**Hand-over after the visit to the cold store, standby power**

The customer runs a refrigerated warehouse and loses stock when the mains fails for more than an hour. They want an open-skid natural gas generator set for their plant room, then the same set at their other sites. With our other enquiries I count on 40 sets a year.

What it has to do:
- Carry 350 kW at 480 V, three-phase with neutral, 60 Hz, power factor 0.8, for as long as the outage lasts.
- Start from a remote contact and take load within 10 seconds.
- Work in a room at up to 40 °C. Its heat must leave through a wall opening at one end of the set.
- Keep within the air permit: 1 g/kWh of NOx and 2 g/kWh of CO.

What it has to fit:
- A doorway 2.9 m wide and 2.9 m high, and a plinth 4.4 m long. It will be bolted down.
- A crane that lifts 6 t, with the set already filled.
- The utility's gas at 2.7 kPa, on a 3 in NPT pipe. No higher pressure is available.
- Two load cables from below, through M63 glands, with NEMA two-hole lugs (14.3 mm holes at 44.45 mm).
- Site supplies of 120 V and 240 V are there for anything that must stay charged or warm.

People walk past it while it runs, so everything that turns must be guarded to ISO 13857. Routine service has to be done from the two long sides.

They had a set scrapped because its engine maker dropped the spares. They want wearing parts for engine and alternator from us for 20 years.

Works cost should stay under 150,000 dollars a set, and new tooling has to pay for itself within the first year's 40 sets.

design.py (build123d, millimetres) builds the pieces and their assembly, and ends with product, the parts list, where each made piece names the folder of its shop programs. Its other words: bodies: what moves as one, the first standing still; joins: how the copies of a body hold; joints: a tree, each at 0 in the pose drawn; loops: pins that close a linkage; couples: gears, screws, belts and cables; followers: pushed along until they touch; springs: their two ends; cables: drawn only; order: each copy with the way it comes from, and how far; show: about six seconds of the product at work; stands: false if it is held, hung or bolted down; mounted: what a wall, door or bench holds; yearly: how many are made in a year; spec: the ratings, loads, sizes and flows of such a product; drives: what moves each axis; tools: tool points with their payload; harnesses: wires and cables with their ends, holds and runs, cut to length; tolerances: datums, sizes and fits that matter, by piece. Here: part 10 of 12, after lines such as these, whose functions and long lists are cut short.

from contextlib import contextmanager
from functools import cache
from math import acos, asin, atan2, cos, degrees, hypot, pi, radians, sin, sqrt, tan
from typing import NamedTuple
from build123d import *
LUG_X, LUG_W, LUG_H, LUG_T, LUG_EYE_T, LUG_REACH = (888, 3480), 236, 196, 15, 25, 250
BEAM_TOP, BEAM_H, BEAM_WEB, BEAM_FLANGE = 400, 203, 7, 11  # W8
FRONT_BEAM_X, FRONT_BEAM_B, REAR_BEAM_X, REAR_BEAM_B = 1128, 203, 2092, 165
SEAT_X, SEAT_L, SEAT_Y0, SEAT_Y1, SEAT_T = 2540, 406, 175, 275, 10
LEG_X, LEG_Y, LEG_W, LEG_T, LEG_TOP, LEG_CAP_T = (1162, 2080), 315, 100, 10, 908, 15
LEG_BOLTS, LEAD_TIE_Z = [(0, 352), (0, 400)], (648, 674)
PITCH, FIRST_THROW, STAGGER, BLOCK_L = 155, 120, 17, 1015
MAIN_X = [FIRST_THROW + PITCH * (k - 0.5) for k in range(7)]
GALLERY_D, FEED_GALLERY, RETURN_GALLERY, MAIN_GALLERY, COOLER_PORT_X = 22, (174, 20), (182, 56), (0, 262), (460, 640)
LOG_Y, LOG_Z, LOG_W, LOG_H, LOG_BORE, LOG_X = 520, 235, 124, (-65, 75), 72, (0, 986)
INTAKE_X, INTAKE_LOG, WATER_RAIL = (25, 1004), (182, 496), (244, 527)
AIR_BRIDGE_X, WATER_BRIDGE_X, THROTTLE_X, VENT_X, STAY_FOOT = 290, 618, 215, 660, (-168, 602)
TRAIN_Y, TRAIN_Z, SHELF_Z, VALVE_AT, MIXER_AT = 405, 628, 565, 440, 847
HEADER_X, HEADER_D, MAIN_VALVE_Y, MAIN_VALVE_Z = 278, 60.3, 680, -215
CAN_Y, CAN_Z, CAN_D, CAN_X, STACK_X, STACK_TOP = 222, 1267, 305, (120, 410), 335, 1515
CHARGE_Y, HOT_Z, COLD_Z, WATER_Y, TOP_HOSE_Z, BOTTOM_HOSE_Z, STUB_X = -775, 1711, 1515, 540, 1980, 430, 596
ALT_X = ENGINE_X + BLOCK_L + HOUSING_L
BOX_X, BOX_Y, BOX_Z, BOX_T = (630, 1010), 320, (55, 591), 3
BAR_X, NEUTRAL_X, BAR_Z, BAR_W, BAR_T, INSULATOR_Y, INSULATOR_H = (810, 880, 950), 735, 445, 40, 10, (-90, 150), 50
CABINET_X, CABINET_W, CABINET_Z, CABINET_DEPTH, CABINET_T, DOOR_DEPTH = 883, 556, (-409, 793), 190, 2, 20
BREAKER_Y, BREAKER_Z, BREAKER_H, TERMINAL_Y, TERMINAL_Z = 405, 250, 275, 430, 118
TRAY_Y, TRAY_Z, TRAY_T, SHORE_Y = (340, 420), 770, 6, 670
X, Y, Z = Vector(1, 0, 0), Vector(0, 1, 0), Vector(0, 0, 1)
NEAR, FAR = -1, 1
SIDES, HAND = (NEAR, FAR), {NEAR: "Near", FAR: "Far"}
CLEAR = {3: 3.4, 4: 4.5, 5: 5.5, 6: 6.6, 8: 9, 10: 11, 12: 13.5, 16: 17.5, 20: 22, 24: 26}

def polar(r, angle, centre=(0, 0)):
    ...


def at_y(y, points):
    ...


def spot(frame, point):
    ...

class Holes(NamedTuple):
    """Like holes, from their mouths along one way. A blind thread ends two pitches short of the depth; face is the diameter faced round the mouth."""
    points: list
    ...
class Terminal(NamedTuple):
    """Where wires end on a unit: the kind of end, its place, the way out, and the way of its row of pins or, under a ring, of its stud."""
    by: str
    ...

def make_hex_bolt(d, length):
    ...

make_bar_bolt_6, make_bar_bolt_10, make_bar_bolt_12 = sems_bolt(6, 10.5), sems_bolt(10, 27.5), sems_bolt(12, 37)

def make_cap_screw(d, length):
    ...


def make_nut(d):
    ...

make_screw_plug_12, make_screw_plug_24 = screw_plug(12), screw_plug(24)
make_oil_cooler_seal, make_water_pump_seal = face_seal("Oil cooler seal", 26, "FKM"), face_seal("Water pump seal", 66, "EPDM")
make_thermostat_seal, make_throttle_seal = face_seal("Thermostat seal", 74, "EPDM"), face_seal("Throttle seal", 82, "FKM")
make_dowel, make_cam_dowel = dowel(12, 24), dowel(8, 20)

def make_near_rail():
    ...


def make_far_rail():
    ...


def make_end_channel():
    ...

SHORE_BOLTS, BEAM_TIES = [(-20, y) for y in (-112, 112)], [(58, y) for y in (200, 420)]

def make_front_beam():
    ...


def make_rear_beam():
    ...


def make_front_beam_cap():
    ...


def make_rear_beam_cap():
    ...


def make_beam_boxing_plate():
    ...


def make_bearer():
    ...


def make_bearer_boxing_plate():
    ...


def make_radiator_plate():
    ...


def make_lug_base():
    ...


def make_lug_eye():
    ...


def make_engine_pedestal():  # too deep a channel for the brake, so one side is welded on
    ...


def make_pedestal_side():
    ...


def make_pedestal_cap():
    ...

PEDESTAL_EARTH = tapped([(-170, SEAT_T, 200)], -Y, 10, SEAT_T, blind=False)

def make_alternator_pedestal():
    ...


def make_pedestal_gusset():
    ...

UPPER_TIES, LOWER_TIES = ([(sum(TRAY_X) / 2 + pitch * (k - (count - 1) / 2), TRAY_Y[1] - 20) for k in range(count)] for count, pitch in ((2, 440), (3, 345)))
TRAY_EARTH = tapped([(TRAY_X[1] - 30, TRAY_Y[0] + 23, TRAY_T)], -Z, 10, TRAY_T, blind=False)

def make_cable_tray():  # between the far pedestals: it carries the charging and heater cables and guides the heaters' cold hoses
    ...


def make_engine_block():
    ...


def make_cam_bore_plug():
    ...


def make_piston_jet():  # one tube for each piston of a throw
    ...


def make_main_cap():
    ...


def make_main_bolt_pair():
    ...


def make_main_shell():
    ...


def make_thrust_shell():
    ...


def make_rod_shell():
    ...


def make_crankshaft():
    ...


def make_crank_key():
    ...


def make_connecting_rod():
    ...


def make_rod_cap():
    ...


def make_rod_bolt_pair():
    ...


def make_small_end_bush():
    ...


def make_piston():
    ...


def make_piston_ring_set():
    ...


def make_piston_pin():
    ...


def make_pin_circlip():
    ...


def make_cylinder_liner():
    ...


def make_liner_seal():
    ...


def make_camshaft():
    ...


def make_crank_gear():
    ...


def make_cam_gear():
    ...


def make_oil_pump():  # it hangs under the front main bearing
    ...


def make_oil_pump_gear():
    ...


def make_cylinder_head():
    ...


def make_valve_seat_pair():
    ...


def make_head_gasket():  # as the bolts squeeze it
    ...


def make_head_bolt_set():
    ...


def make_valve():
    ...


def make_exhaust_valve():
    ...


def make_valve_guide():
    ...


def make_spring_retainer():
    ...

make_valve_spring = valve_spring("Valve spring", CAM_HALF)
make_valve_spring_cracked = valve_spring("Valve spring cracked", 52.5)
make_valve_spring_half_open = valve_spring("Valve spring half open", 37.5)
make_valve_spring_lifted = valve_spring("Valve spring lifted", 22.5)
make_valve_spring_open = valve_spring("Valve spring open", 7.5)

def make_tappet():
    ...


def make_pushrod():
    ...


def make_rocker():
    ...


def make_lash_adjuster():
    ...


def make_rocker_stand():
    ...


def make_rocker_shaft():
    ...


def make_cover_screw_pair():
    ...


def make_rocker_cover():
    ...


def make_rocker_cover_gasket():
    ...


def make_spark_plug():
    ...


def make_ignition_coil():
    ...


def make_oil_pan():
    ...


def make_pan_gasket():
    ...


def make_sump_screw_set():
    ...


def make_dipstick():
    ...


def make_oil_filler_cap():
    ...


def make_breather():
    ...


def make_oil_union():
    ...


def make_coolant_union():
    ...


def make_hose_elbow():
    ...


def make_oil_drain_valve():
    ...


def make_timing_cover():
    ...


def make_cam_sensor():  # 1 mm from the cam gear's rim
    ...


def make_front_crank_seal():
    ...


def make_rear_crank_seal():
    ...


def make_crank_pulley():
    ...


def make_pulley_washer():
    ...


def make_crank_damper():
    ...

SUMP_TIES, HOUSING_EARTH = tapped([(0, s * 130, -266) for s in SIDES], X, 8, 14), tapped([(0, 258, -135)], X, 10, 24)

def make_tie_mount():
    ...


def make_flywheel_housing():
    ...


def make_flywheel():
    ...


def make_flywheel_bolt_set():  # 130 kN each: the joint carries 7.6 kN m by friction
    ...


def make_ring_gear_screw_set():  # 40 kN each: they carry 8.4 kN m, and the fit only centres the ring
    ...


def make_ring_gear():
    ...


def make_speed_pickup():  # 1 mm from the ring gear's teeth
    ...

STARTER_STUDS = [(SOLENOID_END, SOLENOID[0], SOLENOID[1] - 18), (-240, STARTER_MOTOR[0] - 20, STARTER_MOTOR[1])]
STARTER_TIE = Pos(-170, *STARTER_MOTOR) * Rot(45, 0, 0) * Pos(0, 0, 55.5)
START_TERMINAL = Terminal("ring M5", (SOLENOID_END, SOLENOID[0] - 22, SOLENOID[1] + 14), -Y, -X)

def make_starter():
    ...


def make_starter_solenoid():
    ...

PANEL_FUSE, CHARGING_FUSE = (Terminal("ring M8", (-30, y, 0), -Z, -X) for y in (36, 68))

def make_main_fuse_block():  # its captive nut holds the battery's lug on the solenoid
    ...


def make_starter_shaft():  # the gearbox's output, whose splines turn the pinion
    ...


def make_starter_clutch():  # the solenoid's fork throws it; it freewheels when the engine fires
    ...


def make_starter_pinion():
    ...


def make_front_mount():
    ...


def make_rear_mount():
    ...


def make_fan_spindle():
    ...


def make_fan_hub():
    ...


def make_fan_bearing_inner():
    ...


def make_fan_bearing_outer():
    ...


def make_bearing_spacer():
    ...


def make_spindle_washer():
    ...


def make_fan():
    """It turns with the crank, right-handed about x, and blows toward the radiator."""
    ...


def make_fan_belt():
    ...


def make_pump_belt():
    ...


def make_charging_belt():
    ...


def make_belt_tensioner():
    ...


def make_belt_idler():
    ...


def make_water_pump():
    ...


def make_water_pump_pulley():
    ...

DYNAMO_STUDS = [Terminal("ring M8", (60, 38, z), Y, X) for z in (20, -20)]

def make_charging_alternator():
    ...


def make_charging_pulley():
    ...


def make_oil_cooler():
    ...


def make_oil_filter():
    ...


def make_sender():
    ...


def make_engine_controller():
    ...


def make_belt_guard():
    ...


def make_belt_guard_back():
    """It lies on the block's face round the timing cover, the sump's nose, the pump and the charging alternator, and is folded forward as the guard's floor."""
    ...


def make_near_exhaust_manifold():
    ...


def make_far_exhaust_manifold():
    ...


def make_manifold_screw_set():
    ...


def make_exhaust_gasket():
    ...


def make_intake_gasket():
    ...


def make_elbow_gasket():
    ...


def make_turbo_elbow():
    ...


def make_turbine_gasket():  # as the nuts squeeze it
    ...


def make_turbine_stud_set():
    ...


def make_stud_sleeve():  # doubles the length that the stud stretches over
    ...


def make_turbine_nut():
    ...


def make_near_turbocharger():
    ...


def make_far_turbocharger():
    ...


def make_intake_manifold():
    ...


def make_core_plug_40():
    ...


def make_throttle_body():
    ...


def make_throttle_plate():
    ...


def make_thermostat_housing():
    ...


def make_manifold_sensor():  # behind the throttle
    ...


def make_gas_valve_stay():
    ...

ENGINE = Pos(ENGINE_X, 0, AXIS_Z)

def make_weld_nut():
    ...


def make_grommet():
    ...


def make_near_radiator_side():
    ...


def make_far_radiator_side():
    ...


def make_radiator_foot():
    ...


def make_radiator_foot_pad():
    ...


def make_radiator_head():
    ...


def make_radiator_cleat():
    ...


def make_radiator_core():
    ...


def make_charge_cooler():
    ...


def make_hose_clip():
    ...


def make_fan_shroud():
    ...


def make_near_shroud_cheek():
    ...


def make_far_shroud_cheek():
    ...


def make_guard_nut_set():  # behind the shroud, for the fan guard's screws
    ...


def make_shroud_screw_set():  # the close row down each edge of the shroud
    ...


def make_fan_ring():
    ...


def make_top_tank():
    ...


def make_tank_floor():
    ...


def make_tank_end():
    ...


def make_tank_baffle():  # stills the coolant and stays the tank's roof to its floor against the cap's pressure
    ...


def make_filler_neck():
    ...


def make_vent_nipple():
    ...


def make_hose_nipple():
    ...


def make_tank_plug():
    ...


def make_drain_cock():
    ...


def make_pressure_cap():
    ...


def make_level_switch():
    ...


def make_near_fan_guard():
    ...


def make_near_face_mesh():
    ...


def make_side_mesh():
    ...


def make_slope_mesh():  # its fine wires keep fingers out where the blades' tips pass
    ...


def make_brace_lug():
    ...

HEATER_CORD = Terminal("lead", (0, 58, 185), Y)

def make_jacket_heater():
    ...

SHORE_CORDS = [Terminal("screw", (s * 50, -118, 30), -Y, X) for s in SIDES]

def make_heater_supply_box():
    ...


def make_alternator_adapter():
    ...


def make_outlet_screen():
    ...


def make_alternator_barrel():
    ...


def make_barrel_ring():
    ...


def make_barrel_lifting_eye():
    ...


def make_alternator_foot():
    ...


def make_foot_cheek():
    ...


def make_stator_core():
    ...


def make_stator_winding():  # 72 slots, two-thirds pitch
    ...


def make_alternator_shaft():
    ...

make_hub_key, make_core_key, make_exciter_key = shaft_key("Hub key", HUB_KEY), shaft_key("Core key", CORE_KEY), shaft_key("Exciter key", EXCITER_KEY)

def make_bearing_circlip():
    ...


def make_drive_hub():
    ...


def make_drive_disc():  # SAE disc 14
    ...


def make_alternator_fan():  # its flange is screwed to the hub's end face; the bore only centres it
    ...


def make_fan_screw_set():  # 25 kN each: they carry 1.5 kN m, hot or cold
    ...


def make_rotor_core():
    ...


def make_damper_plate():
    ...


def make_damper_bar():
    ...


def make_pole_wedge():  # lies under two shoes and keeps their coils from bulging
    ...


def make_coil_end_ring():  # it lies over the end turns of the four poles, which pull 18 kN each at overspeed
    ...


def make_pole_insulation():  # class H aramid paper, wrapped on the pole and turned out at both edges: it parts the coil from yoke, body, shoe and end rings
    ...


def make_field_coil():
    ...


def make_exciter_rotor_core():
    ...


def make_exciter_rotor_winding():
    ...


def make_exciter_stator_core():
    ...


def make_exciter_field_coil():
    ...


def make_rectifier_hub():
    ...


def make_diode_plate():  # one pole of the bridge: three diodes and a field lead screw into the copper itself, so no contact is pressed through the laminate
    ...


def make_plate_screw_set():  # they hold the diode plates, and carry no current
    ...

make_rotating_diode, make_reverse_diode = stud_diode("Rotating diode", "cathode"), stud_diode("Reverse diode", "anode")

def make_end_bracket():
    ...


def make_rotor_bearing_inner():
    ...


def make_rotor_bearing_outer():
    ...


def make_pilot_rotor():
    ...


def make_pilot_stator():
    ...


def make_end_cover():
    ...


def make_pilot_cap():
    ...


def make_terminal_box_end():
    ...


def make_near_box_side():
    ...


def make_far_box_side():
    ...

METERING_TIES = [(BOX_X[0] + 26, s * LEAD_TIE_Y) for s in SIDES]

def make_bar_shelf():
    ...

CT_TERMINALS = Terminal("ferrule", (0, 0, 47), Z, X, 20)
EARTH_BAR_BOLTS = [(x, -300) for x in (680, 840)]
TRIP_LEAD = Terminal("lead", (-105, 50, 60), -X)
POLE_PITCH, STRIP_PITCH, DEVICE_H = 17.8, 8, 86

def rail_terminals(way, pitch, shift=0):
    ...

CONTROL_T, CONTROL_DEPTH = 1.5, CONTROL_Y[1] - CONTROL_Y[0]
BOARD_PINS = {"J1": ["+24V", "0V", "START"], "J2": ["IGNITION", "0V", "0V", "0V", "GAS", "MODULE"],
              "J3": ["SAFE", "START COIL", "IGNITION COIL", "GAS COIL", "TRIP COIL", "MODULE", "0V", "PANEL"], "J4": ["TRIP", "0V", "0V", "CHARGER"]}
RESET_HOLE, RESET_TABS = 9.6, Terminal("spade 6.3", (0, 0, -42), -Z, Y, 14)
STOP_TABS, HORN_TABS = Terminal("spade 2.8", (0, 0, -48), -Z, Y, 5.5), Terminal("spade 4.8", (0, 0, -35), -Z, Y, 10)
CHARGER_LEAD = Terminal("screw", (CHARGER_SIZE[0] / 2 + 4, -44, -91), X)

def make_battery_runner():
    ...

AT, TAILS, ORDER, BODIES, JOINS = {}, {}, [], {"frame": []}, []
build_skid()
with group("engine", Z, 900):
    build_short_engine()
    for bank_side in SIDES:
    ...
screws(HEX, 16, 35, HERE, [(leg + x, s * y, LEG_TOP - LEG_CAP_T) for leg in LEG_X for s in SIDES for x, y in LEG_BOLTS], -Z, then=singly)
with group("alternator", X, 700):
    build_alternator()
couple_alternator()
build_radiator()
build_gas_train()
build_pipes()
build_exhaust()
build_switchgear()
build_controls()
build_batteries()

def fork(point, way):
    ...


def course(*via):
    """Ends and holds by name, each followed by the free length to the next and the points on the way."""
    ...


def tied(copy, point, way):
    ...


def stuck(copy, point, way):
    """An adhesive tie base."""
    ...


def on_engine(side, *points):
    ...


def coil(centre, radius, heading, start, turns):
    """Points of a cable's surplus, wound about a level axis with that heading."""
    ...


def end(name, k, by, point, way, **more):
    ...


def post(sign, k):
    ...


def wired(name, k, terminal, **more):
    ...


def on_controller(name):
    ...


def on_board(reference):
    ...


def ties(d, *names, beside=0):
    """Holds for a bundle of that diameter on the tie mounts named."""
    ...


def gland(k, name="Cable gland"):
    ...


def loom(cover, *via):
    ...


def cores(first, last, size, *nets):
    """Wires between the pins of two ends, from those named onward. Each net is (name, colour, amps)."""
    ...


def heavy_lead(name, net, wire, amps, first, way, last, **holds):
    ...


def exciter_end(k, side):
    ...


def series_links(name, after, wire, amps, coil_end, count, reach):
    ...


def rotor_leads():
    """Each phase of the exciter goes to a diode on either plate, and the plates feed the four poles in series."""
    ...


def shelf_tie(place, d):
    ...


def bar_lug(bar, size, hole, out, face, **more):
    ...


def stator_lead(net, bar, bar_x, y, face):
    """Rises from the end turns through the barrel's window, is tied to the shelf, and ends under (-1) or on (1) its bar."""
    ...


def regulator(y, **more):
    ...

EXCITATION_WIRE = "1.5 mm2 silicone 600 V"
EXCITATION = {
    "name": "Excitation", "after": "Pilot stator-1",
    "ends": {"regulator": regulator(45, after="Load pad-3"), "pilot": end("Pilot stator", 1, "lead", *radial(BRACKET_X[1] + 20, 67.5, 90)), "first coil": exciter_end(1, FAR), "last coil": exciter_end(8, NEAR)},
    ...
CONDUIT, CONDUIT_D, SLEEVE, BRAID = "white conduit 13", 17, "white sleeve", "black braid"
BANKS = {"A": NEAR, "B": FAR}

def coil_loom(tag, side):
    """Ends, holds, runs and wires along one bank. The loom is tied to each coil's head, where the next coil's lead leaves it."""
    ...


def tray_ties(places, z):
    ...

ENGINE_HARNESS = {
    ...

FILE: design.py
    "wires": [["MODULE", "board.6", "trunk.1", "1.5 mm2 red", 5.5], ["0V", "board.2", "trunk.2", "1.5 mm2 black", 5.5], ["IGNITION", "board.1", "trunk.3", "1 mm2 orange", 3], ["0V", "board.3", "trunk.4", "1 mm2 black", 3],
              *cores("board.4", "splice.1", "1 mm2", ("0V", "black", 4.4), ("GAS", "violet", 4.4)),
              *(wire for valve, amps in (("valve A", 1.25), ("valve B", 1.25), ("main valve", 1.9)) for wire in cores("splice.1", valve + ".1", "0.75 mm2", ("0V", "black", amps), ("GAS", "violet", amps))),
              *cores("trunk.7", "throttle.1", "0.75 mm2", ("THROTTLE +", "red", 3), ("THROTTLE -", "black", 3), ("DEMAND", "white", 0.1), ("POSITION", "blue", 0.1)),
              *cores("sensors.3", "cam.1", "0.5 mm2", ("CAM 5V", "red", 0.1), ("CAM", "white", 0.1), ("CAM RETURN", "grey", 0.1)),
              *cores("sensors.6", "oil.1", "0.5 mm2", ("OIL", "brown", 0.1), ("OIL RETURN", "grey", 0.1)), *cores("sensors.8", "coolant.1", "0.5 mm2", ("COOLANT", "blue", 0.1), ("COOLANT RETURN", "grey", 0.1)),
              *cores("mixture.9", "manifold.1", "0.5 mm2", ("MANIFOLD 5V", "red", 0.1), ("MANIFOLD PRESSURE", "white", 0.1), ("MANIFOLD HEAT", "blue", 0.1), ("MANIFOLD RETURN", "grey", 0.1)),
              *cores("controller.3", "level.1", "0.5 mm2", ("LEVEL", "blue", 0.1), ("LEVEL RETURN", "grey", 0.1))]}
for bank_tag, bank_side in BANKS.items():
    coil_ends, coil_holds, coil_runs, coil_wires = coil_loom(bank_tag, bank_side)
    ENGINE_HARNESS["ends"] |= coil_ends
    ENGINE_HARNESS["holds"] |= coil_holds
    ENGINE_HARNESS["runs"] += coil_runs
    ENGINE_HARNESS["wires"] += [*coil_wires, *cores(f"bank {bank_tag}.5", f"trim {bank_tag}.1", "0.75 mm2", (f"TRIM {bank_tag} +", "red", 0.5), (f"TRIM {bank_tag} -", "yellow", 0.5))]
    for socket, sensor in ((f"bank {bank_tag}.1", f"oxygen {bank_tag}"), (f"mixture.{3 + 2 * bank_side}", f"upstream {bank_tag}")):
        ENGINE_HARNESS["wires"] += cores(socket, sensor + ".1", "0.5 mm2 PTFE", *((f"{sensor.upper()} {net}", colour, amps) for net, colour, amps in (("HEAT +", "white", 1), ("HEAT -", "white", 1), ("SIGNAL", "black", 0.1), ("RETURN", "grey", 0.1))))


def starter_earth(way):
    return wired("Starter", 1, Terminal("ring M12", STARTER_STUDS[1], way, -X))


STARTER_HARNESS = {
    "name": "Starter", "after": "@control box",
    "ends": {"board": on_board("J1"), "fuse": wired("Main fuse block", 1, PANEL_FUSE), "earth": starter_earth(Z), "solenoid": wired("Starter solenoid", 1, START_TERMINAL)},
    "holds": {**ties(CONDUIT_D, "barrel 1", "barrel 2", beside=-9), "gland": gland(3), "starter": tied("Starter-1", spot(AT["Starter"][0] * STARTER_TIE, (0, 0, 7.2 + CONDUIT_D / 2)), X)},
    "runs": [loom(BRAID, "board", 230, (2850, -420, 1485), (2770, -400, 1450), "gland"),
             loom(CONDUIT, "gland", 525, (2745, -250, 1390), (2712, -285, 1270), (2705, -308, 1140), "barrel 2", 300, "barrel 1", 525, (2200, -338, 1058), (2090, -350, 1060), (2010, -372, 1020), (1940, -364, 978), "starter"),
             loom(SLEEVE, "starter", 185, (1770, -380, 1010), (1758, -372, 1060), "solenoid"), loom(SLEEVE, "starter", 130, (1782, -338, 985), "earth"), loom(SLEEVE, "starter", 230, (1745, -345, 975), (1725, -285, 975), "fuse")],
    "wires": [["+24V", "fuse.1", "board.1", "6 mm2 red", 14], ["0V", "earth.1", "board.2", "6 mm2 black", 14], ["START", "board.3", "solenoid.1", "2.5 mm2 yellow", 6]]}
CHARGING_HARNESS = {
    "name": "Charging", "after": "@control box",
    "ends": {"plus": wired("Charging alternator", 1, DYNAMO_STUDS[0]), "minus": wired("Charging alternator", 1, DYNAMO_STUDS[1]), "fuse": wired("Main fuse block", 1, CHARGING_FUSE), "earth": starter_earth(Y)},
    "holds": {**{name: {**hold, "after": "Dipstick-1"} for name, hold in ties(15, "far sump", "near sump").items()},  # tied while the engine is on its build stand
              **tray_ties(UPPER_TIES, TRAY_T + 8), "front": fork((1100, 462, 990), (1, 0.2, -1)), "starter": fork((1830, -232, 860), (1, 0, -0.4))},
    "runs": [["plus", 120, "front"], ["minus", 100, "front"], ["starter", 155, (1768, -255, 905), "earth"], ["starter", 230, (1735, -242, 920), "fuse"],
             loom(SLEEVE, "front", 400, (1200, 470, 915), (1300, 430, 820), "tray 1", 443, "tray 2", 410, (1950, 402, 792), (1974, 330, 792), (1995, 230, 778), "far sump", 270, "near sump", 280, (1992, -208, 778), (1935, -228, 805), "starter")],
    "wires": [["CHARGE", "plus.1", "fuse.1", "16 mm2 flex red", 45], ["0V", "minus.1", "earth.1", "16 mm2 flex black", 45]]}
FASCIA_HARNESS = {
    "name": "Fascia", "after": "Stop button-1",
    "ends": {"board": on_board("J3"), "controller": on_controller("panel"), "stop": wired("Stop switch", 1, STOP_TABS), "horn": wired("Alarm horn", 1, HORN_TABS),
             "control breaker": wired("Panel breaker", 1, RESET_TABS), "module breaker": wired("Panel breaker", 2, RESET_TABS)},
    "holds": {"fork": fork((3010, -405, 1550), X)},
    "runs": [loom(BRAID, "board", 205, (2925, -425, 1615), (2950, -400, 1570), "fork"), loom(BRAID, "fork", 105, (2960, -412, 1540), "controller"),
             ["fork", 140, (3058, -420, 1480), "stop"], ["fork", 130, (3058, -425, 1600), "horn"], ["fork", 75, "control breaker"], ["fork", 95, "module breaker"]],
    "wires": [["PANEL", "board.8", "control breaker.1", "2.5 mm2 red", 6.3], ["PANEL", "control breaker.1", "module breaker.1", "2.5 mm2 red", 5.5], ["MODULE", "module breaker.2", "board.6", "1.5 mm2 red", 5.5],
              ["CONTROL", "control breaker.2", "controller.1", "0.75 mm2 red", 0.6], ["CONTROL", "control breaker.2", "stop.1", "0.75 mm2 red", 0.1], ["SAFE", "stop.2", "board.1", "0.75 mm2 orange", 0.1],
              ["0V", "board.7", "controller.2", "0.75 mm2 black", 0.7], *cores("board.2", "controller.3", "0.75 mm2", *((net, "blue", 0.1) for net in BOARD_PINS["J3"][1:5])),
              *cores("controller.7", "horn.1", "0.75 mm2", ("HORN +", "violet", 0.1), ("HORN -", "grey", 0.1)), *cores("controller.9", "stop.3", "0.75 mm2", ("STOP", "yellow", 0.1), ("STOP RETURN", "grey", 0.1))]}
PHASES, METER_WIRE, CT_WIRE = (("U", "brown"), ("V", "orange"), ("W", "yellow")), "0.75 mm2 600 V", "1.5 mm2 600 V"
GENERATOR_HARNESS = {
    "name": "Generator", "after": "Pilot stator-1",
    "ends": {"board": on_board("J4"), "controller": on_controller("metering"), "box earth": wired("Earth stud", 1, Terminal("ring M6", (0, 0, CONTROL_T), X, Z)),
             "charger": wired("Battery charger", 1, CHARGER_LEAD), "regulator": regulator(-45), "trip": wired("Main breaker", 1, TRIP_LEAD),
             "neutral": bar_lug("Neutral bar-1", 10, (NEUTRAL_X, INSULATOR_Y[1], BAR_Z + BAR_T), Y, Z), **{f"CT {net}": wired("Current transformer", k, CT_TERMINALS) for k, (net, _) in enumerate(PHASES, 1)},
             "fuses": wired("Sensing fuse holder", 1, rail_terminals(1, POLE_PITCH)), "mains": wired("Charger breaker", 1, rail_terminals(1, POLE_PITCH)),
             "strip top": wired("Terminal strip", 1, rail_terminals(1, STRIP_PITCH)), "strip bottom": wired("Terminal strip", 1, rail_terminals(-1, STRIP_PITCH, -2))},
    "holds": {"gland": gland(1), "front gland": gland(1, "Terminal box gland"), "rear gland": gland(2, "Terminal box gland"), "box": fork((2748, -375, 1560), (1, -0.8, 0)), "floor": fork((2830, -280, 1225), (1, 0.1, 0.6)),
              "near lip": shelf_tie(METERING_TIES[0], 16), "far lip": shelf_tie(METERING_TIES[1], 16), "wall": fork((2813, 285, 1426), (0, 1, 0.2)), "bars": fork((2905, 245, 1590), X), "middle bar": fork((2990, 245, 1592), X),
              "cabinet": fork((2815, 385, 1520), Z), "rail": stuck("Breaker cabinet-1", (2825, 330.5, 1710), Z), "top": fork((2940, 352, 1815), X)},
    "runs": [loom(BRAID, "gland", 58, "box", 245, (2840, -405, 1548), (2925, -410, 1512), "board"), loom(BRAID, "box", 150, (2812, -385, 1590), "controller"), ["box", 130, (2805, -380, 1575), (2818, -342, 1595), "box earth"],
             loom(SLEEVE, "gland", 480, (2735, -240, 1540), (2740, -210, 1400), (2728, -255, 1255), "front gland"), loom("white conduit 10", "rear gland", 340, (3215, -310, 1195), (3150, -378, 1120), (3085, -372, 1062), "charger"),
             loom(BRAID, "front gland", 63, "floor"), loom("white conduit 10", "floor", 355, (2960, -280, 1240), "rear gland"), loom(BRAID, "floor", 245, (2850, -275, 1310), (2812, -262, 1378), "near lip", 415, "far lip", 100, "wall", 175, (2815, 335, 1430), (2815, 378, 1455), "cabinet", 210, "rail"),
             loom(BRAID, "wall", 445, (2800, 225, 1470), (2798, 150, 1570), (2800, 0, 1605), "regulator"), ["wall", 200, (2830, 240, 1480), (2858, 222, 1520), "neutral"],
             loom(BRAID, "wall", 235, (2835, 258, 1480), (2845, 255, 1570), "bars", 90, "middle bar"), ["bars", 85, "CT U"], ["middle bar", 70, "CT V"], ["middle bar", 150, (3085, 225, 1585), "CT W"],
             ["cabinet", 260, (2825, 440, 1400), "trip"], loom(BRAID, "cabinet", 175, "strip bottom"), loom(BRAID, "rail", 200, (2840, 345, 1790), (2890, 352, 1805), "strip top"),
             loom(BRAID, "rail", 225, (2840, 338, 1815), "top"), ["top", 75, "mains"], ["top", 135, (3015, 352, 1805), "fuses"]],
    "wires": [*([f"CT {net}", f"CT {net}.1", f"strip bottom.{k}", f"{CT_WIRE} {colour}", 5] for k, (net, colour) in enumerate(PHASES, 1)),
              *(["CT STAR", a, b, f"{CT_WIRE} grey", 5] for a, b in (("CT W.2", "CT V.2"), ("CT V.2", "CT U.2"), ("CT U.2", "strip bottom.4"))),
              *cores("strip top.1", "controller.1", CT_WIRE, *((f"CT {net}", colour, 5) for net, colour in PHASES), ("CT STAR", "grey", 1)),
              *(wire for last in ("controller.9", "regulator.1") for wire in cores("fuses.1", last, METER_WIRE, *((f"SENSE {net}", colour, 0.1) for net, colour in PHASES))),
              ["N", "neutral.1", "controller.12", f"{METER_WIRE} white", 0.1], *cores("strip top.7", "controller.5", METER_WIRE, ("REMOTE", "violet", 0.1), ("REMOTE RETURN", "grey", 0.1)),
              *cores("board.1", "trip.1", METER_WIRE, ("TRIP", "red", 0.1), ("0V", "black", 0.1)), *cores("board.3", "charger.1", CT_WIRE, ("0V", "black", 5), ("CHARGER", "red", 5)),
              *cores("mains.1", "charger.3", METER_WIRE, ("SITE L", "black", 2), ("SITE N", "white", 2)),
              ["PE", "strip top.5", "charger.5", f"{CT_WIRE} green-yellow"], ["PE", "strip top.6", "box earth.1", f"{CT_WIRE} green-yellow"]]}
# it is tied under the bar shelf before the cabinet closes that side, and landed once the control box is on
for key, place in (GENERATOR_HARNESS["ends"] | GENERATOR_HARNESS["holds"]).items():
    if not key.endswith("lip"):
        place["after"] = "@control box"
SENSING_TAPS = {
    "name": "Sensing taps", "after": "Load pad-3",
    "ends": {"fuses": wired("Sensing fuse holder", 1, rail_terminals(-1, POLE_PITCH)),
             **{net: bar_lug(f"Phase bar-{k}", 10, (x, TERMINAL_Y + BAR_T, BREAKER_Z + TERMINAL_Z), Z, Y) for k, ((net, _), x) in enumerate(zip(PHASES, BAR_X), 1)}},
    "holds": {"fork": fork((ALT_X + BAR_X[1], 430, 1560), (0, -0.5, 1))},
    "runs": [loom("black sleeve", "fuses", 140, "fork"), *(["fork", length, (ALT_X + x, 450, 1485), net] for (net, _), x, length in zip(PHASES, BAR_X, (170, 140, 170)))],
    "wires": [[net, f"{net}.1", f"fuses.{k}", f"2.5 mm2 silicone 600 V {colour}", 0.2] for k, (net, colour) in enumerate(PHASES, 1)]}


def heater_cable(name, k, holds, *via):
    return {"name": name, "ends": {"heater": wired("Jacket heater", k, HEATER_CORD), "box": wired("Heater supply box", 1, SHORE_CORDS[k - 1])}, "holds": holds, "runs": [course("heater", *via, "box")],
            "cables": [{"kind": "3x1.5 cable", "d": 8.5, "from": "heater", "to": "box", "cores": [[f"HEATER {k} L1", "1", "1", "black", 10.4], [f"HEATER {k} L2", "2", "2", "red", 10.4], ["PE", "3", "3", "green-yellow", 0]]}]}


def earth_lug(name, k, hole, way):
    return wired(name, k, Terminal("ring M10", Vector(hole.points[0]) + way * 7, way, -hole.way))


HARNESSES = [
    *rotor_leads(), *series_links("Exciter", "Exciter field coil-8", f"{EXCITATION_WIRE} black", 3, exciter_end, 8, 12), EXCITATION,
    *(stator_lead(net, f"Phase bar-{k}", x, 45 * k - 105, face) for k, (net, x) in enumerate(zip("UVW", BAR_X), 1) for face in SIDES),
    *(stator_lead("N", "Neutral bar-1", NEUTRAL_X, -50, face) for face in SIDES),
    heavy_lead("Battery link", "12V", "70 mm2 flex black", 45, post("Positive", 1), [(2272, -715, 655), (2280, -620, 668), (2320, -500, 665), (2420, -415, 655), (2490, -407, 642)], post("Negative", 2)),
    heavy_lead("Battery positive", "+24V", "70 mm2 flex red", 45, end("Starter solenoid", 1, "ring M12", Vector(STARTER_STUDS[0]) - Z * 9, -Z, row=[-1, 0, 0]),
                 [(1738, -318, 940), (1765, -372, 830), *coil((1850, -385, 745), 88, 90, 0, -2.25), (1990, -300, 650), "leg", (2240, -310, 648), (2360, -293, 600), "box", (2570, -293, 600), (2680, -322, 628)], post("Positive", 2),
                 leg=tied("Engine pedestal-3", (LEG_X[1], -307.5, LEAD_TIE_Z[0]), X), box=stuck("Battery box-2", (2465, -293, 600), X)),
    heavy_lead("Battery negative", "0V", "70 mm2 flex black", 45, end("Starter", 1, "ring M12", STARTER_STUDS[1], -Y, row=[-1, 0, 0]),
                 [(1768, -400, 922), (1805, -495, 925), *coil((1945, -470, 905), 84, 140, 45, 2.4), (1992, -400, 800), (1975, -345, 715), (1995, -300, 676), "leg", (2300, -330, 660), (2385, -440, 644), (2400, -520, 653), "bar", (2400, -625, 655), (2480, -660, 668), (2508, -715, 650)], post("Negative", 1),
                 leg=tied("Engine pedestal-3", (LEG_X[1], -307.5, LEAD_TIE_Z[1]), X), bar=stuck("Battery bar-1", (2400, -575, 653), Y)),
    heavy_lead("Engine earth", "PE", "35 mm2 flex green-yellow", 0, earth_lug("Flywheel housing", 1, HOUSING_EARTH, -Z), [(2000, 262, 840), (2000, 310, 800)], earth_lug("Cable tray", 1, TRAY_EARTH, -Y)),
    heavy_lead("Cabinet earth", "PE", "50 mm2 flex green-yellow", 0, earth_lug("Breaker cabinet", 1, Holes(at_y(BOX_Y, EARTH_BAR_BOLTS), Y, CLEAR[10], CABINET_T), -X), [(2735, 312, 745), (2640, 281, 710), "seat", (2385, 285, 708), (2378, 285, 640), (2370, 190, 645)],
                 earth_lug("Alternator pedestal", 2, PEDESTAL_EARTH, Z), seat=stuck("Alternator pedestal-2", (SEAT_X, SEAT_Y1 + 6, 710), X)),
    ENGINE_HARNESS, STARTER_HARNESS, CHARGING_HARNESS, FASCIA_HARNESS, GENERATOR_HARNESS, SENSING_TAPS,
    heater_cable("Front heater", 1, tray_ties(LOWER_TIES, -4.5), 440, (1190, 200, 590), (1226, 330, 640), (1222, 390, 725), "tray 1", 348, "tray 2", 348, "tray 3", 510, (2016, 405, 705), (2010, 390, 540), (2030, 460, 436)),
    heater_cable("Rear heater", 2, {f"beam {k}": tied("Rear beam-1", (REAR_BEAM_X + x, y, BEAM_TOP + 4.5), Y) for k, (x, y) in enumerate(BEAM_TIES, 1)}, 305, (2125, 80, 500), "beam 1", 230, "beam 2", 137),
]

BOOST, CAP_BAR = 1, 0.9


def flow(of, bar, first, last, bore, **valves):
    return {"of": of, "bar": bar, "in": list(first), "out": list(last), "bore": bore, **valves}


FLOWS = [
    *(flow("natural gas", 0.027, spot(ENGINE, (HEADER_X, MAIN_VALVE_Y, MAIN_VALVE_Z - 70)), *on_engine(s, (MIXER_AT, TRAIN_Y, TRAIN_Z)), 25) for s in SIDES),
    *(flow("mixture", BOOST, *on_engine(s, (MIXER_AT, TRAIN_Y, TRAIN_Z)), (STUB_X - 20, CHARGE_Y, HOT_Z), 50) for s in SIDES),
    flow("mixture", BOOST, (STUB_X - 20, CHARGE_Y, COLD_Z), spot(ENGINE, (AIR_BRIDGE_X, 0, INTAKE_LOG[1])), 25, open={"throttle": 80}, shut={"throttle": 0}),
    *(flow("exhaust", 0.05, *on_engine(s, (FIRST_THROW, LOG_Y, LOG_Z), (STACK_X, CAN_Y, STACK_TOP - 10)), 10) for s in SIDES),
    flow("coolant", CAP_BAR, (STUB_X - 20, WATER_Y, BOTTOM_HOSE_Z), (STUB_X - 20, WATER_Y, TOP_HOSE_Z), 12),
    flow("mineral oil", 4, *on_engine(FAR, (FIRST_THROW, *FEED_GALLERY), (MAIN_X[-1], *MAIN_GALLERY)), 14),
]

# Lifted with its oil and coolant, under a spreader frame that keeps the slings within 15 degrees of plumb
LIFTED_KG, LIFTED_CENTRE_X, HOIST_FACTOR, SLING_LEAN = 5250, 1790, 1.25, 15


def sling_load(k, x):
    """21.7 kN on each front lug; the rear ones are rated 12 kN, and carry 11.6."""
    share, way = (1 - abs(x - LIFTED_CENTRE_X) / (LUG_X[1] - LUG_X[0])) / 2, polar(1, SLING_LEAN if x < LIFTED_CENTRE_X else -SLING_LEAN)
    return {"on": f"Lug eye-{k}", "newtons": max(12000, round(9.81 * LIFTED_KG * HOIST_FACTOR * share / way[0], -2)), "way": [way[1], 0, way[0]]}


if __name__ == "__main__":
    assembly = Compound(children=[
        *[place * make_near_rail() for place in AT["Near rail"]],  # Near rail
        *[place * make_end_channel() for place in AT["End channel"]],  # End channel
        *[place * make_far_rail() for place in AT["Far rail"]],  # Far rail
        *[place * make_front_beam() for place in AT["Front beam"]],  # Front beam
        *[place * make_front_beam_cap() for place in AT["Front beam cap"]],  # Front beam cap
        *[place * make_beam_boxing_plate() for place in AT["Beam boxing plate"]],  # Beam boxing plate
        *[place * make_engine_pedestal() for place in AT["Engine pedestal"]],  # Engine pedestal
        *[place * make_pedestal_side() for place in AT["Pedestal side"]],  # Pedestal side
        *[place * make_pedestal_cap() for place in AT["Pedestal cap"]],  # Pedestal cap
        *[place * make_rear_beam() for place in AT["Rear beam"]],  # Rear beam
        *[place * make_rear_beam_cap() for place in AT["Rear beam cap"]],  # Rear beam cap
        *[place * make_bearer() for place in AT["Bearer"]],  # Bearer
        *[place * make_bearer_boxing_plate() for place in AT["Bearer boxing plate"]],  # Bearer boxing plate
        *[place * make_alternator_pedestal() for place in AT["Alternator pedestal"]],  # Alternator pedestal
        *[place * make_pedestal_gusset() for place in AT["Pedestal gusset"]],  # Pedestal gusset
        *[place * make_radiator_plate() for place in AT["Radiator plate"]],  # Radiator plate
        *[place * make_brace_lug() for place in AT["Brace lug"]],  # Brace lug
        *[place * make_battery_runner() for place in AT["Battery runner"]],  # Battery runner
        *[place * make_gas_valve_stay() for place in AT["Gas valve stay"]],  # Gas valve stay
        *[place * make_cable_tray() for place in AT["Cable tray"]],  # Cable tray
        *[place * make_lug_base() for place in AT["Lug base"]],  # Lug base
        *[place * make_lug_eye() for place in AT["Lug eye"]],  # Lug eye
        *[place * make_hex_bolt(24, 55) for place in AT["Hex bolt M24x55"]],  # Hex bolt M24x55
        *[place * make_nut(24) for place in AT["Nut M24"]],  # Nut M24
        *[place * make_hex_bolt(12, 30) for place in AT["Hex bolt M12x30"]],  # Hex bolt M12x30
        *[place * make_nut(12) for place in AT["Nut M12"]],  # Nut M12
        *[place * make_jacket_heater() for place in AT["Jacket heater"]],  # Jacket heater

        *[place * make_hex_bolt(8, 16) for place in AT["Hex bolt M8x16"]],  # Hex bolt M8x16
        *[place * make_heater_supply_box() for place in AT["Heater supply box"]],  # Heater supply box
        *[place * make_engine_block() for place in AT["Engine block"]],  # Engine block
        *[place * make_screw_plug_24() for place in AT["Screw plug M24"]],  # Screw plug M24
        *[place * make_screw_plug_12() for place in AT["Screw plug M12"]],  # Screw plug M12
        *[place * make_dowel() for place in AT["Dowel 12x24"]],  # Dowel 12x24
        *[place * make_cam_bore_plug() for place in AT["Cam bore plug"]],  # Cam bore plug
        *[place * make_piston_jet() for place in AT["Piston jet"]],  # Piston jet
        *[place * make_main_shell() for place in AT["Main shell"]],  # Main shell
        *[place * make_thrust_shell() for place in AT["Thrust shell"]],  # Thrust shell
        *[place * make_crankshaft() for place in AT["Crankshaft"]],  # Crankshaft
        *[place * make_main_cap() for place in AT["Main cap"]],  # Main cap
        *[place * make_main_bolt_pair() for place in AT["Main bolt pair"]],  # Main bolt pair
        *[place * make_camshaft() for place in AT["Camshaft"]],  # Camshaft
        *[place * make_cam_dowel() for place in AT["Dowel 8x20"]],  # Dowel 8x20
        *[place * make_cylinder_liner() for place in AT["Cylinder liner"]],  # Cylinder liner
        *[place * make_liner_seal() for place in AT["Liner seal"]],  # Liner seal
        *[place * make_piston() for place in AT["Piston"]],  # Piston
        *[place * make_connecting_rod() for place in AT["Connecting rod"]],  # Connecting rod
        *[place * make_small_end_bush() for place in AT["Small-end bush"]],  # Small-end bush
        *[place * make_piston_pin() for place in AT["Piston pin"]],  # Piston pin
        *[place * make_pin_circlip() for place in AT["Pin circlip"]],  # Pin circlip
        *[place * make_piston_ring_set() for place in AT["Piston ring set"]],  # Piston ring set
        *[place * make_rod_shell() for place in AT["Rod shell"]],  # Rod shell
        *[place * make_rod_cap() for place in AT["Rod cap"]],  # Rod cap
        *[place * make_rod_bolt_pair() for place in AT["Rod bolt pair"]],  # Rod bolt pair
        *[place * make_crank_key() for place in AT["Crank key"]],  # Crank key
        *[place * make_crank_gear() for place in AT["Crank gear"]],  # Crank gear
        *[place * make_cam_gear() for place in AT["Cam gear"]],  # Cam gear
        *[place * make_hex_bolt(10, 35) for place in AT["Hex bolt M10x35"]],  # Hex bolt M10x35
        *[place * make_oil_pump() for place in AT["Oil pump"]],  # Oil pump
        *[place * make_oil_pump_gear() for place in AT["Oil pump gear"]],  # Oil pump gear
        *[place * make_hex_bolt(12, 35) for place in AT["Hex bolt M12x35"]],  # Hex bolt M12x35
        *[place * make_timing_cover() for place in AT["Timing cover"]],  # Timing cover
        *[place * make_front_crank_seal() for place in AT["Front crank seal"]],  # Front crank seal
        *[place * make_hex_bolt(8, 25) for place in AT["Hex bolt M8x25"]],  # Hex bolt M8x25
        *[place * make_cam_sensor() for place in AT["Cam sensor"]],  # Cam sensor
        *[place * make_pan_gasket() for place in AT["Pan gasket"]],  # Pan gasket
        *[place * make_oil_pan() for place in AT["Oil pan"]],  # Oil pan
        *[place * make_sump_screw_set() for place in AT["Sump screw set"]],  # Sump screw set
        *[place * make_oil_drain_valve() for place in AT["Oil drain valve"]],  # Oil drain valve
        *[place * make_flywheel_housing() for place in AT["Flywheel housing"]],  # Flywheel housing
        *[place * make_rear_crank_seal() for place in AT["Rear crank seal"]],  # Rear crank seal
        *[place * make_tie_mount() for place in AT["Tie mount"]],  # Tie mount
        *[place * make_hex_bolt(10, 16) for place in AT["Hex bolt M10x16"]],  # Hex bolt M10x16
        *[place * make_hex_bolt(12, 50) for place in AT["Hex bolt M12x50"]],  # Hex bolt M12x50
        *[place * make_flywheel() for place in AT["Flywheel"]],  # Flywheel
        *[place * make_ring_gear() for place in AT["Ring gear"]],  # Ring gear
        *[place * make_ring_gear_screw_set() for place in AT["Ring gear screw set"]],  # Ring gear screw set
        *[place * make_flywheel_bolt_set() for place in AT["Flywheel bolt set"]],  # Flywheel bolt set
        *[place * make_speed_pickup() for place in AT["Speed pickup"]],  # Speed pickup
        *[place * make_oil_filler_cap() for place in AT["Oil filler cap"]],  # Oil filler cap
        *[place * make_breather() for place in AT["Breather"]],  # Breather
        *[place * make_oil_union() for place in AT["Oil union"]],  # Oil union
        *[place * make_hose_nipple() for place in AT["Hose nipple"]],  # Hose nipple
        *[place * make_hose_elbow() for place in AT["Hose elbow"]],  # Hose elbow
        *[place * make_tappet() for place in AT["Tappet"]],  # Tappet
        *[place * make_head_gasket() for place in AT["Head gasket"]],  # Head gasket
        *[place * make_cylinder_head() for place in AT["Cylinder head"]],  # Cylinder head
        *[place * make_valve_guide() for place in AT["Valve guide"]],  # Valve guide
        *[place * make_valve_seat_pair() for place in AT["Valve seat pair"]],  # Valve seat pair
        *[place * make_valve() for place in AT["Valve"]],  # Valve
        *[place * make_valve_spring() for place in AT["Valve spring"]],  # Valve spring
        *[place * make_spring_retainer() for place in AT["Spring retainer"]],  # Spring retainer
        *[place * make_exhaust_valve() for place in AT["Exhaust valve"]],  # Exhaust valve
        *[place * make_head_bolt_set() for place in AT["Head bolt set"]],  # Head bolt set
        *[place * make_pushrod() for place in AT["Pushrod"]],  # Pushrod
        *[place * make_rocker_stand() for place in AT["Rocker stand"]],  # Rocker stand
        *[place * make_rocker() for place in AT["Rocker"]],  # Rocker
        *[place * make_lash_adjuster() for place in AT["Lash adjuster"]],  # Lash adjuster
        *[place * make_rocker_shaft() for place in AT["Rocker shaft"]],  # Rocker shaft
        *[place * make_cap_screw(10, 90) for place in AT["Cap screw M10x90"]],  # Cap screw M10x90
        *[place * make_rocker_cover_gasket() for place in AT["Rocker cover gasket"]],  # Rocker cover gasket
        *[place * make_rocker_cover() for place in AT["Rocker cover"]],  # Rocker cover
        *[place * make_cover_screw_pair() for place in AT["Cover screw pair"]],  # Cover screw pair
        *[place * make_spark_plug() for place in AT["Spark plug"]],  # Spark plug
        *[place * make_ignition_coil() for place in AT["Ignition coil"]],  # Ignition coil
        *[place * make_valve_spring_open() for place in AT["Valve spring open"]],  # Valve spring open
        *[place * make_valve_spring_lifted() for place in AT["Valve spring lifted"]],  # Valve spring lifted
        *[place * make_valve_spring_cracked() for place in AT["Valve spring cracked"]],  # Valve spring cracked
        *[place * make_valve_spring_half_open() for place in AT["Valve spring half open"]],  # Valve spring half open
        *[place * make_front_mount() for place in AT["Front mount"]],  # Front mount
        *[place * make_rear_mount() for place in AT["Rear mount"]],  # Rear mount
        *[place * make_starter() for place in AT["Starter"]],  # Starter
        *[place * make_starter_solenoid() for place in AT["Starter solenoid"]],  # Starter solenoid
        *[place * make_main_fuse_block() for place in AT["Main fuse block"]],  # Main fuse block
        *[place * make_starter_shaft() for place in AT["Starter shaft"]],  # Starter shaft
        *[place * make_starter_clutch() for place in AT["Starter clutch"]],  # Starter clutch
        *[place * make_starter_pinion() for place in AT["Starter pinion"]],  # Starter pinion
        *[place * make_cap_screw(12, 30) for place in AT["Cap screw M12x30"]],  # Cap screw M12x30
        *[place * make_oil_cooler() for place in AT["Oil cooler"]],  # Oil cooler
        *[place * make_oil_cooler_seal() for place in AT["Oil cooler seal"]],  # Oil cooler seal
        *[place * make_engine_controller() for place in AT["Engine controller"]],  # Engine controller
        *[place * make_hex_bolt(10, 25) for place in AT["Hex bolt M10x25"]],  # Hex bolt M10x25
        *[place * make_oil_filter() for place in AT["Oil filter"]],  # Oil filter
        *[place * make_sender() for place in AT["Sender"]],  # Sender
        *[place * make_dipstick() for place in AT["Dipstick"]],  # Dipstick
        *[place * make_charging_alternator() for place in AT["Charging alternator"]],  # Charging alternator
        *[place * make_charging_pulley() for place in AT["Charging pulley"]],  # Charging pulley
        *[place * make_belt_guard() for place in AT["Belt guard"]],  # Belt guard
        *[place * make_weld_nut() for place in AT["Weld nut"]],  # Weld nut
        *[place * make_belt_guard_back() for place in AT["Belt guard back"]],  # Belt guard back
        *[place * make_grommet() for place in AT["Grommet"]],  # Grommet
        *[place * make_crank_pulley() for place in AT["Crank pulley"]],  # Crank pulley
        *[place * make_crank_damper() for place in AT["Crank damper"]],  # Crank damper
        *[place * make_pulley_washer() for place in AT["Pulley washer"]],  # Pulley washer
        *[place * make_belt_tensioner() for place in AT["Belt tensioner"]],  # Belt tensioner
        *[place * make_belt_idler() for place in AT["Belt idler"]],  # Belt idler
        *[place * make_hex_bolt(12, 90) for place in AT["Hex bolt M12x90"]],  # Hex bolt M12x90
        *[place * make_water_pump() for place in AT["Water pump"]],  # Water pump
        *[place * make_water_pump_pulley() for place in AT["Water pump pulley"]],  # Water pump pulley
        *[place * make_water_pump_seal() for place in AT["Water pump seal"]],  # Water pump seal
        *[place * make_cap_screw(10, 25) for place in AT["Cap screw M10x25"]],  # Cap screw M10x25
        *[place * make_fan_spindle() for place in AT["Fan spindle"]],  # Fan spindle
        *[place * make_hex_bolt(10, 30) for place in AT["Hex bolt M10x30"]],  # Hex bolt M10x30
        *[place * make_fan_hub() for place in AT["Fan hub"]],  # Fan hub
        *[place * make_fan_bearing_outer() for place in AT["Fan bearing outer"]],  # Fan bearing outer
        *[place * make_fan_bearing_inner() for place in AT["Fan bearing inner"]],  # Fan bearing inner
        *[place * make_bearing_spacer() for place in AT["Bearing spacer"]],  # Bearing spacer
        *[place * make_spindle_washer() for place in AT["Spindle washer"]],  # Spindle washer
        *[place * make_hex_bolt(16, 35) for place in AT["Hex bolt M16x35"]],  # Hex bolt M16x35
        *[place * make_fan() for place in AT["Fan"]],  # Fan
        *[place * make_charging_belt() for place in AT["Charging belt"]],  # Charging belt
        *[place * make_pump_belt() for place in AT["Pump belt"]],  # Pump belt
        *[place * make_fan_belt() for place in AT["Fan belt"]],  # Fan belt
        *[place * make_exhaust_gasket() for place in AT["Exhaust gasket"]],  # Exhaust gasket
        *[place * make_intake_gasket() for place in AT["Intake gasket"]],  # Intake gasket
        *[place * make_near_exhaust_manifold() for place in AT["Near exhaust manifold"]],  # Near exhaust manifold
        *[place * make_cap_screw(10, 30) for place in AT["Cap screw M10x30"]],  # Cap screw M10x30
        *[place * make_manifold_screw_set() for place in AT["Manifold screw set"]],  # Manifold screw set
        *[place * make_core_plug_40() for place in AT["Core plug 40"]],  # Core plug 40
        *[place * make_coolant_union() for place in AT["Coolant union"]],  # Coolant union
        *[place * make_elbow_gasket() for place in AT["Elbow gasket"]],  # Elbow gasket
        *[place * make_turbo_elbow() for place in AT["Turbo elbow"]],  # Turbo elbow
        *[place * make_turbine_stud_set() for place in AT["Turbine stud set"]],  # Turbine stud set
        *[place * make_turbine_gasket() for place in AT["Turbine gasket"]],  # Turbine gasket
        *[place * make_stud_sleeve() for place in AT["Stud sleeve"]],  # Stud sleeve
        *[place * make_turbine_nut() for place in AT["Turbine nut"]],  # Turbine nut
        *[place * make_far_exhaust_manifold() for place in AT["Far exhaust manifold"]],  # Far exhaust manifold
        *[place * make_intake_manifold() for place in AT["Intake manifold"]],  # Intake manifold
        *[place * make_cap_screw(10, 120) for place in AT["Cap screw M10x120"]],  # Cap screw M10x120
        *[place * make_vent_nipple() for place in AT["Vent nipple"]],  # Vent nipple
        *[place * make_near_turbocharger() for place in AT["Near turbocharger"]],  # Near turbocharger
        *[place * make_far_turbocharger() for place in AT["Far turbocharger"]],  # Far turbocharger
        *[place * make_throttle_body() for place in AT["Throttle body"]],  # Throttle body
        *[place * make_throttle_plate() for place in AT["Throttle plate"]],  # Throttle plate
        *[place * make_throttle_seal() for place in AT["Throttle seal"]],  # Throttle seal
        *[place * make_cap_screw(8, 25) for place in AT["Cap screw M8x25"]],  # Cap screw M8x25
        *[place * make_thermostat_housing() for place in AT["Thermostat housing"]],  # Thermostat housing
        *[place * make_manifold_sensor() for place in AT["Manifold sensor"]],  # Manifold sensor
        *[place * make_thermostat_seal() for place in AT["Thermostat seal"]],  # Thermostat seal
        *[place * make_cap_screw(8, 100) for place in AT["Cap screw M8x100"]],  # Cap screw M8x100
        *[place * make_alternator_barrel() for place in AT["Alternator barrel"]],  # Alternator barrel
        *[place * make_barrel_ring() for place in AT["Barrel ring"]],  # Barrel ring
        *[place * make_barrel_lifting_eye() for place in AT["Barrel lifting eye"]],  # Barrel lifting eye
        *[place * make_alternator_foot() for place in AT["Alternator foot"]],  # Alternator foot
        *[place * make_foot_cheek() for place in AT["Foot cheek"]],  # Foot cheek
        *[place * make_terminal_box_end() for place in AT["Terminal box end"]],  # Terminal box end
        *[place * make_bar_shelf() for place in AT["Bar shelf"]],  # Bar shelf
        *[place * make_near_box_side() for place in AT["Near box side"]],  # Near box side
        *[place * make_far_box_side() for place in AT["Far box side"]],  # Far box side
        *[place * make_stator_core() for place in AT["Stator core"]],  # Stator core
        *[place * make_stator_winding() for place in AT["Stator winding"]],  # Stator winding
        *[place * make_alternator_shaft() for place in AT["Alternator shaft"]],  # Alternator shaft
        *[place * make_core_key() for place in AT["Core key"]],  # Core key
        *[place * make_rotor_core() for place in AT["Rotor core"]],  # Rotor core
        *[place * make_damper_plate() for place in AT["Damper plate"]],  # Damper plate
        *[place * make_damper_bar() for place in AT["Damper bar"]],  # Damper bar
        *[place * make_pole_insulation() for place in AT["Pole insulation"]],  # Pole insulation
        *[place * make_field_coil() for place in AT["Field coil"]],  # Field coil
        *[place * make_pole_wedge() for place in AT["Pole wedge"]],  # Pole wedge
        *[place * make_coil_end_ring() for place in AT["Coil end ring"]],  # Coil end ring
        *[place * make_rectifier_hub() for place in AT["Rectifier hub"]],  # Rectifier hub
        *[place * make_diode_plate() for place in AT["Diode plate"]],  # Diode plate
        *[place * make_plate_screw_set() for place in AT["Plate screw set"]],  # Plate screw set
        *[place * make_bar_bolt_6() for place in AT["Bar bolt M6"]],  # Bar bolt M6
        *[place * make_rotating_diode() for place in AT["Rotating diode"]],  # Rotating diode
        *[place * make_reverse_diode() for place in AT["Reverse diode"]],  # Reverse diode
        *[place * make_hex_bolt(6, 12) for place in AT["Hex bolt M6x12"]],  # Hex bolt M6x12
        *[place * make_hex_bolt(6, 16) for place in AT["Hex bolt M6x16"]],  # Hex bolt M6x16
        *[place * make_exciter_key() for place in AT["Exciter key"]],  # Exciter key
        *[place * make_exciter_rotor_core() for place in AT["Exciter rotor core"]],  # Exciter rotor core
        *[place * make_exciter_rotor_winding() for place in AT["Exciter rotor winding"]],  # Exciter rotor winding
        *[place * make_rotor_bearing_inner() for place in AT["Rotor bearing inner"]],  # Rotor bearing inner
        *[place * make_rotor_bearing_outer() for place in AT["Rotor bearing outer"]],  # Rotor bearing outer
        *[place * make_bearing_circlip() for place in AT["Bearing circlip"]],  # Bearing circlip
        *[place * make_hub_key() for place in AT["Hub key"]],  # Hub key
        *[place * make_drive_hub() for place in AT["Drive hub"]],  # Drive hub
        *[place * make_alternator_fan() for place in AT["Alternator fan"]],  # Alternator fan
        *[place * make_fan_screw_set() for place in AT["Fan screw set"]],  # Fan screw set
        *[place * make_end_bracket() for place in AT["End bracket"]],  # End bracket
        *[place * make_exciter_stator_core() for place in AT["Exciter stator core"]],  # Exciter stator core
        *[place * make_exciter_field_coil() for place in AT["Exciter field coil"]],  # Exciter field coil
        *[place * make_cap_screw(10, 80) for place in AT["Cap screw M10x80"]],  # Cap screw M10x80
        *[place * make_alternator_adapter() for place in AT["Alternator adapter"]],  # Alternator adapter
        *[place * make_drive_disc() for place in AT["Drive disc"]],  # Drive disc
        *[place * make_pilot_rotor() for place in AT["Pilot rotor"]],  # Pilot rotor
        *[place * make_pilot_stator() for place in AT["Pilot stator"]],  # Pilot stator
        *[place * make_cap_screw(6, 20) for place in AT["Cap screw M6x20"]],  # Cap screw M6x20
        *[place * make_end_cover() for place in AT["End cover"]],  # End cover
        *[place * make_pilot_cap() for place in AT["Pilot cap"]],  # Pilot cap
        *[place * make_cap_screw(6, 16) for place in AT["Cap screw M6x16"]],  # Cap screw M6x16
        *[place * make_hex_bolt(12, 25) for place in AT["Hex bolt M12x25"]],  # Hex bolt M12x25
        *[place * make_hex_bolt(20, 45) for place in AT["Hex bolt M20x45"]],  # Hex bolt M20x45
        *[place * make_nut(20) for place in AT["Nut M20"]],  # Nut M20
        *[place * make_outlet_screen() for place in AT["Outlet screen"]],  # Outlet screen
        *[place * make_cap_screw(5, 10) for place in AT["Cap screw M5x10"]],  # Cap screw M5x10
        *[place * make_radiator_foot() for place in AT["Radiator foot"]],  # Radiator foot
        *[place * make_radiator_foot_pad() for place in AT["Radiator foot pad"]],  # Radiator foot pad
        *[place * make_near_radiator_side() for place in AT["Near radiator side"]],  # Near radiator side
        *[place * make_radiator_cleat() for place in AT["Radiator cleat"]],  # Radiator cleat
        *[place * make_far_radiator_side() for place in AT["Far radiator side"]],  # Far radiator side
        *[place * make_radiator_core() for place in AT["Radiator core"]],  # Radiator core
        *[place * make_charge_cooler() for place in AT["Charge cooler"]],  # Charge cooler
        *[place * make_hex_bolt(10, 50) for place in AT["Hex bolt M10x50"]],  # Hex bolt M10x50
        *[place * make_radiator_head() for place in AT["Radiator head"]],  # Radiator head
        *[place * make_fan_shroud() for place in AT["Fan shroud"]],  # Fan shroud
        *[place * make_guard_nut_set() for place in AT["Guard nut set"]],  # Guard nut set
        *[place * make_near_shroud_cheek() for place in AT["Near shroud cheek"]],  # Near shroud cheek
        *[place * make_far_shroud_cheek() for place in AT["Far shroud cheek"]],  # Far shroud cheek
        *[place * make_fan_ring() for place in AT["Fan ring"]],  # Fan ring
        *[place * make_tank_floor() for place in AT["Tank floor"]],  # Tank floor
        *[place * make_tank_baffle() for place in AT["Tank baffle"]],  # Tank baffle
        *[place * make_top_tank() for place in AT["Top tank"]],  # Top tank
        *[place * make_tank_end() for place in AT["Tank end"]],  # Tank end
        *[place * make_filler_neck() for place in AT["Filler neck"]],  # Filler neck
        *[place * make_tank_plug() for place in AT["Tank plug"]],  # Tank plug
        *[place * make_hose_clip() for place in AT["Hose clip"]],  # Hose clip
        *[place * make_drain_cock() for place in AT["Drain cock"]],  # Drain cock
        *[place * make_shroud_screw_set() for place in AT["Shroud screw set"]],  # Shroud screw set
        *[place * make_pressure_cap() for place in AT["Pressure cap"]],  # Pressure cap
        *[place * make_level_switch() for place in AT["Level switch"]],  # Level switch
        *[place * make_near_fan_guard() for place in AT["Near fan guard"]],  # Near fan guard
        *[place * make_near_face_mesh() for place in AT["Near face mesh"]],  # Near face mesh
        *[place * make_side_mesh() for place in AT["Side mesh"]],  # Side mesh
        *[place * make_slope_mesh() for place in AT["Slope mesh"]],  # Slope mesh
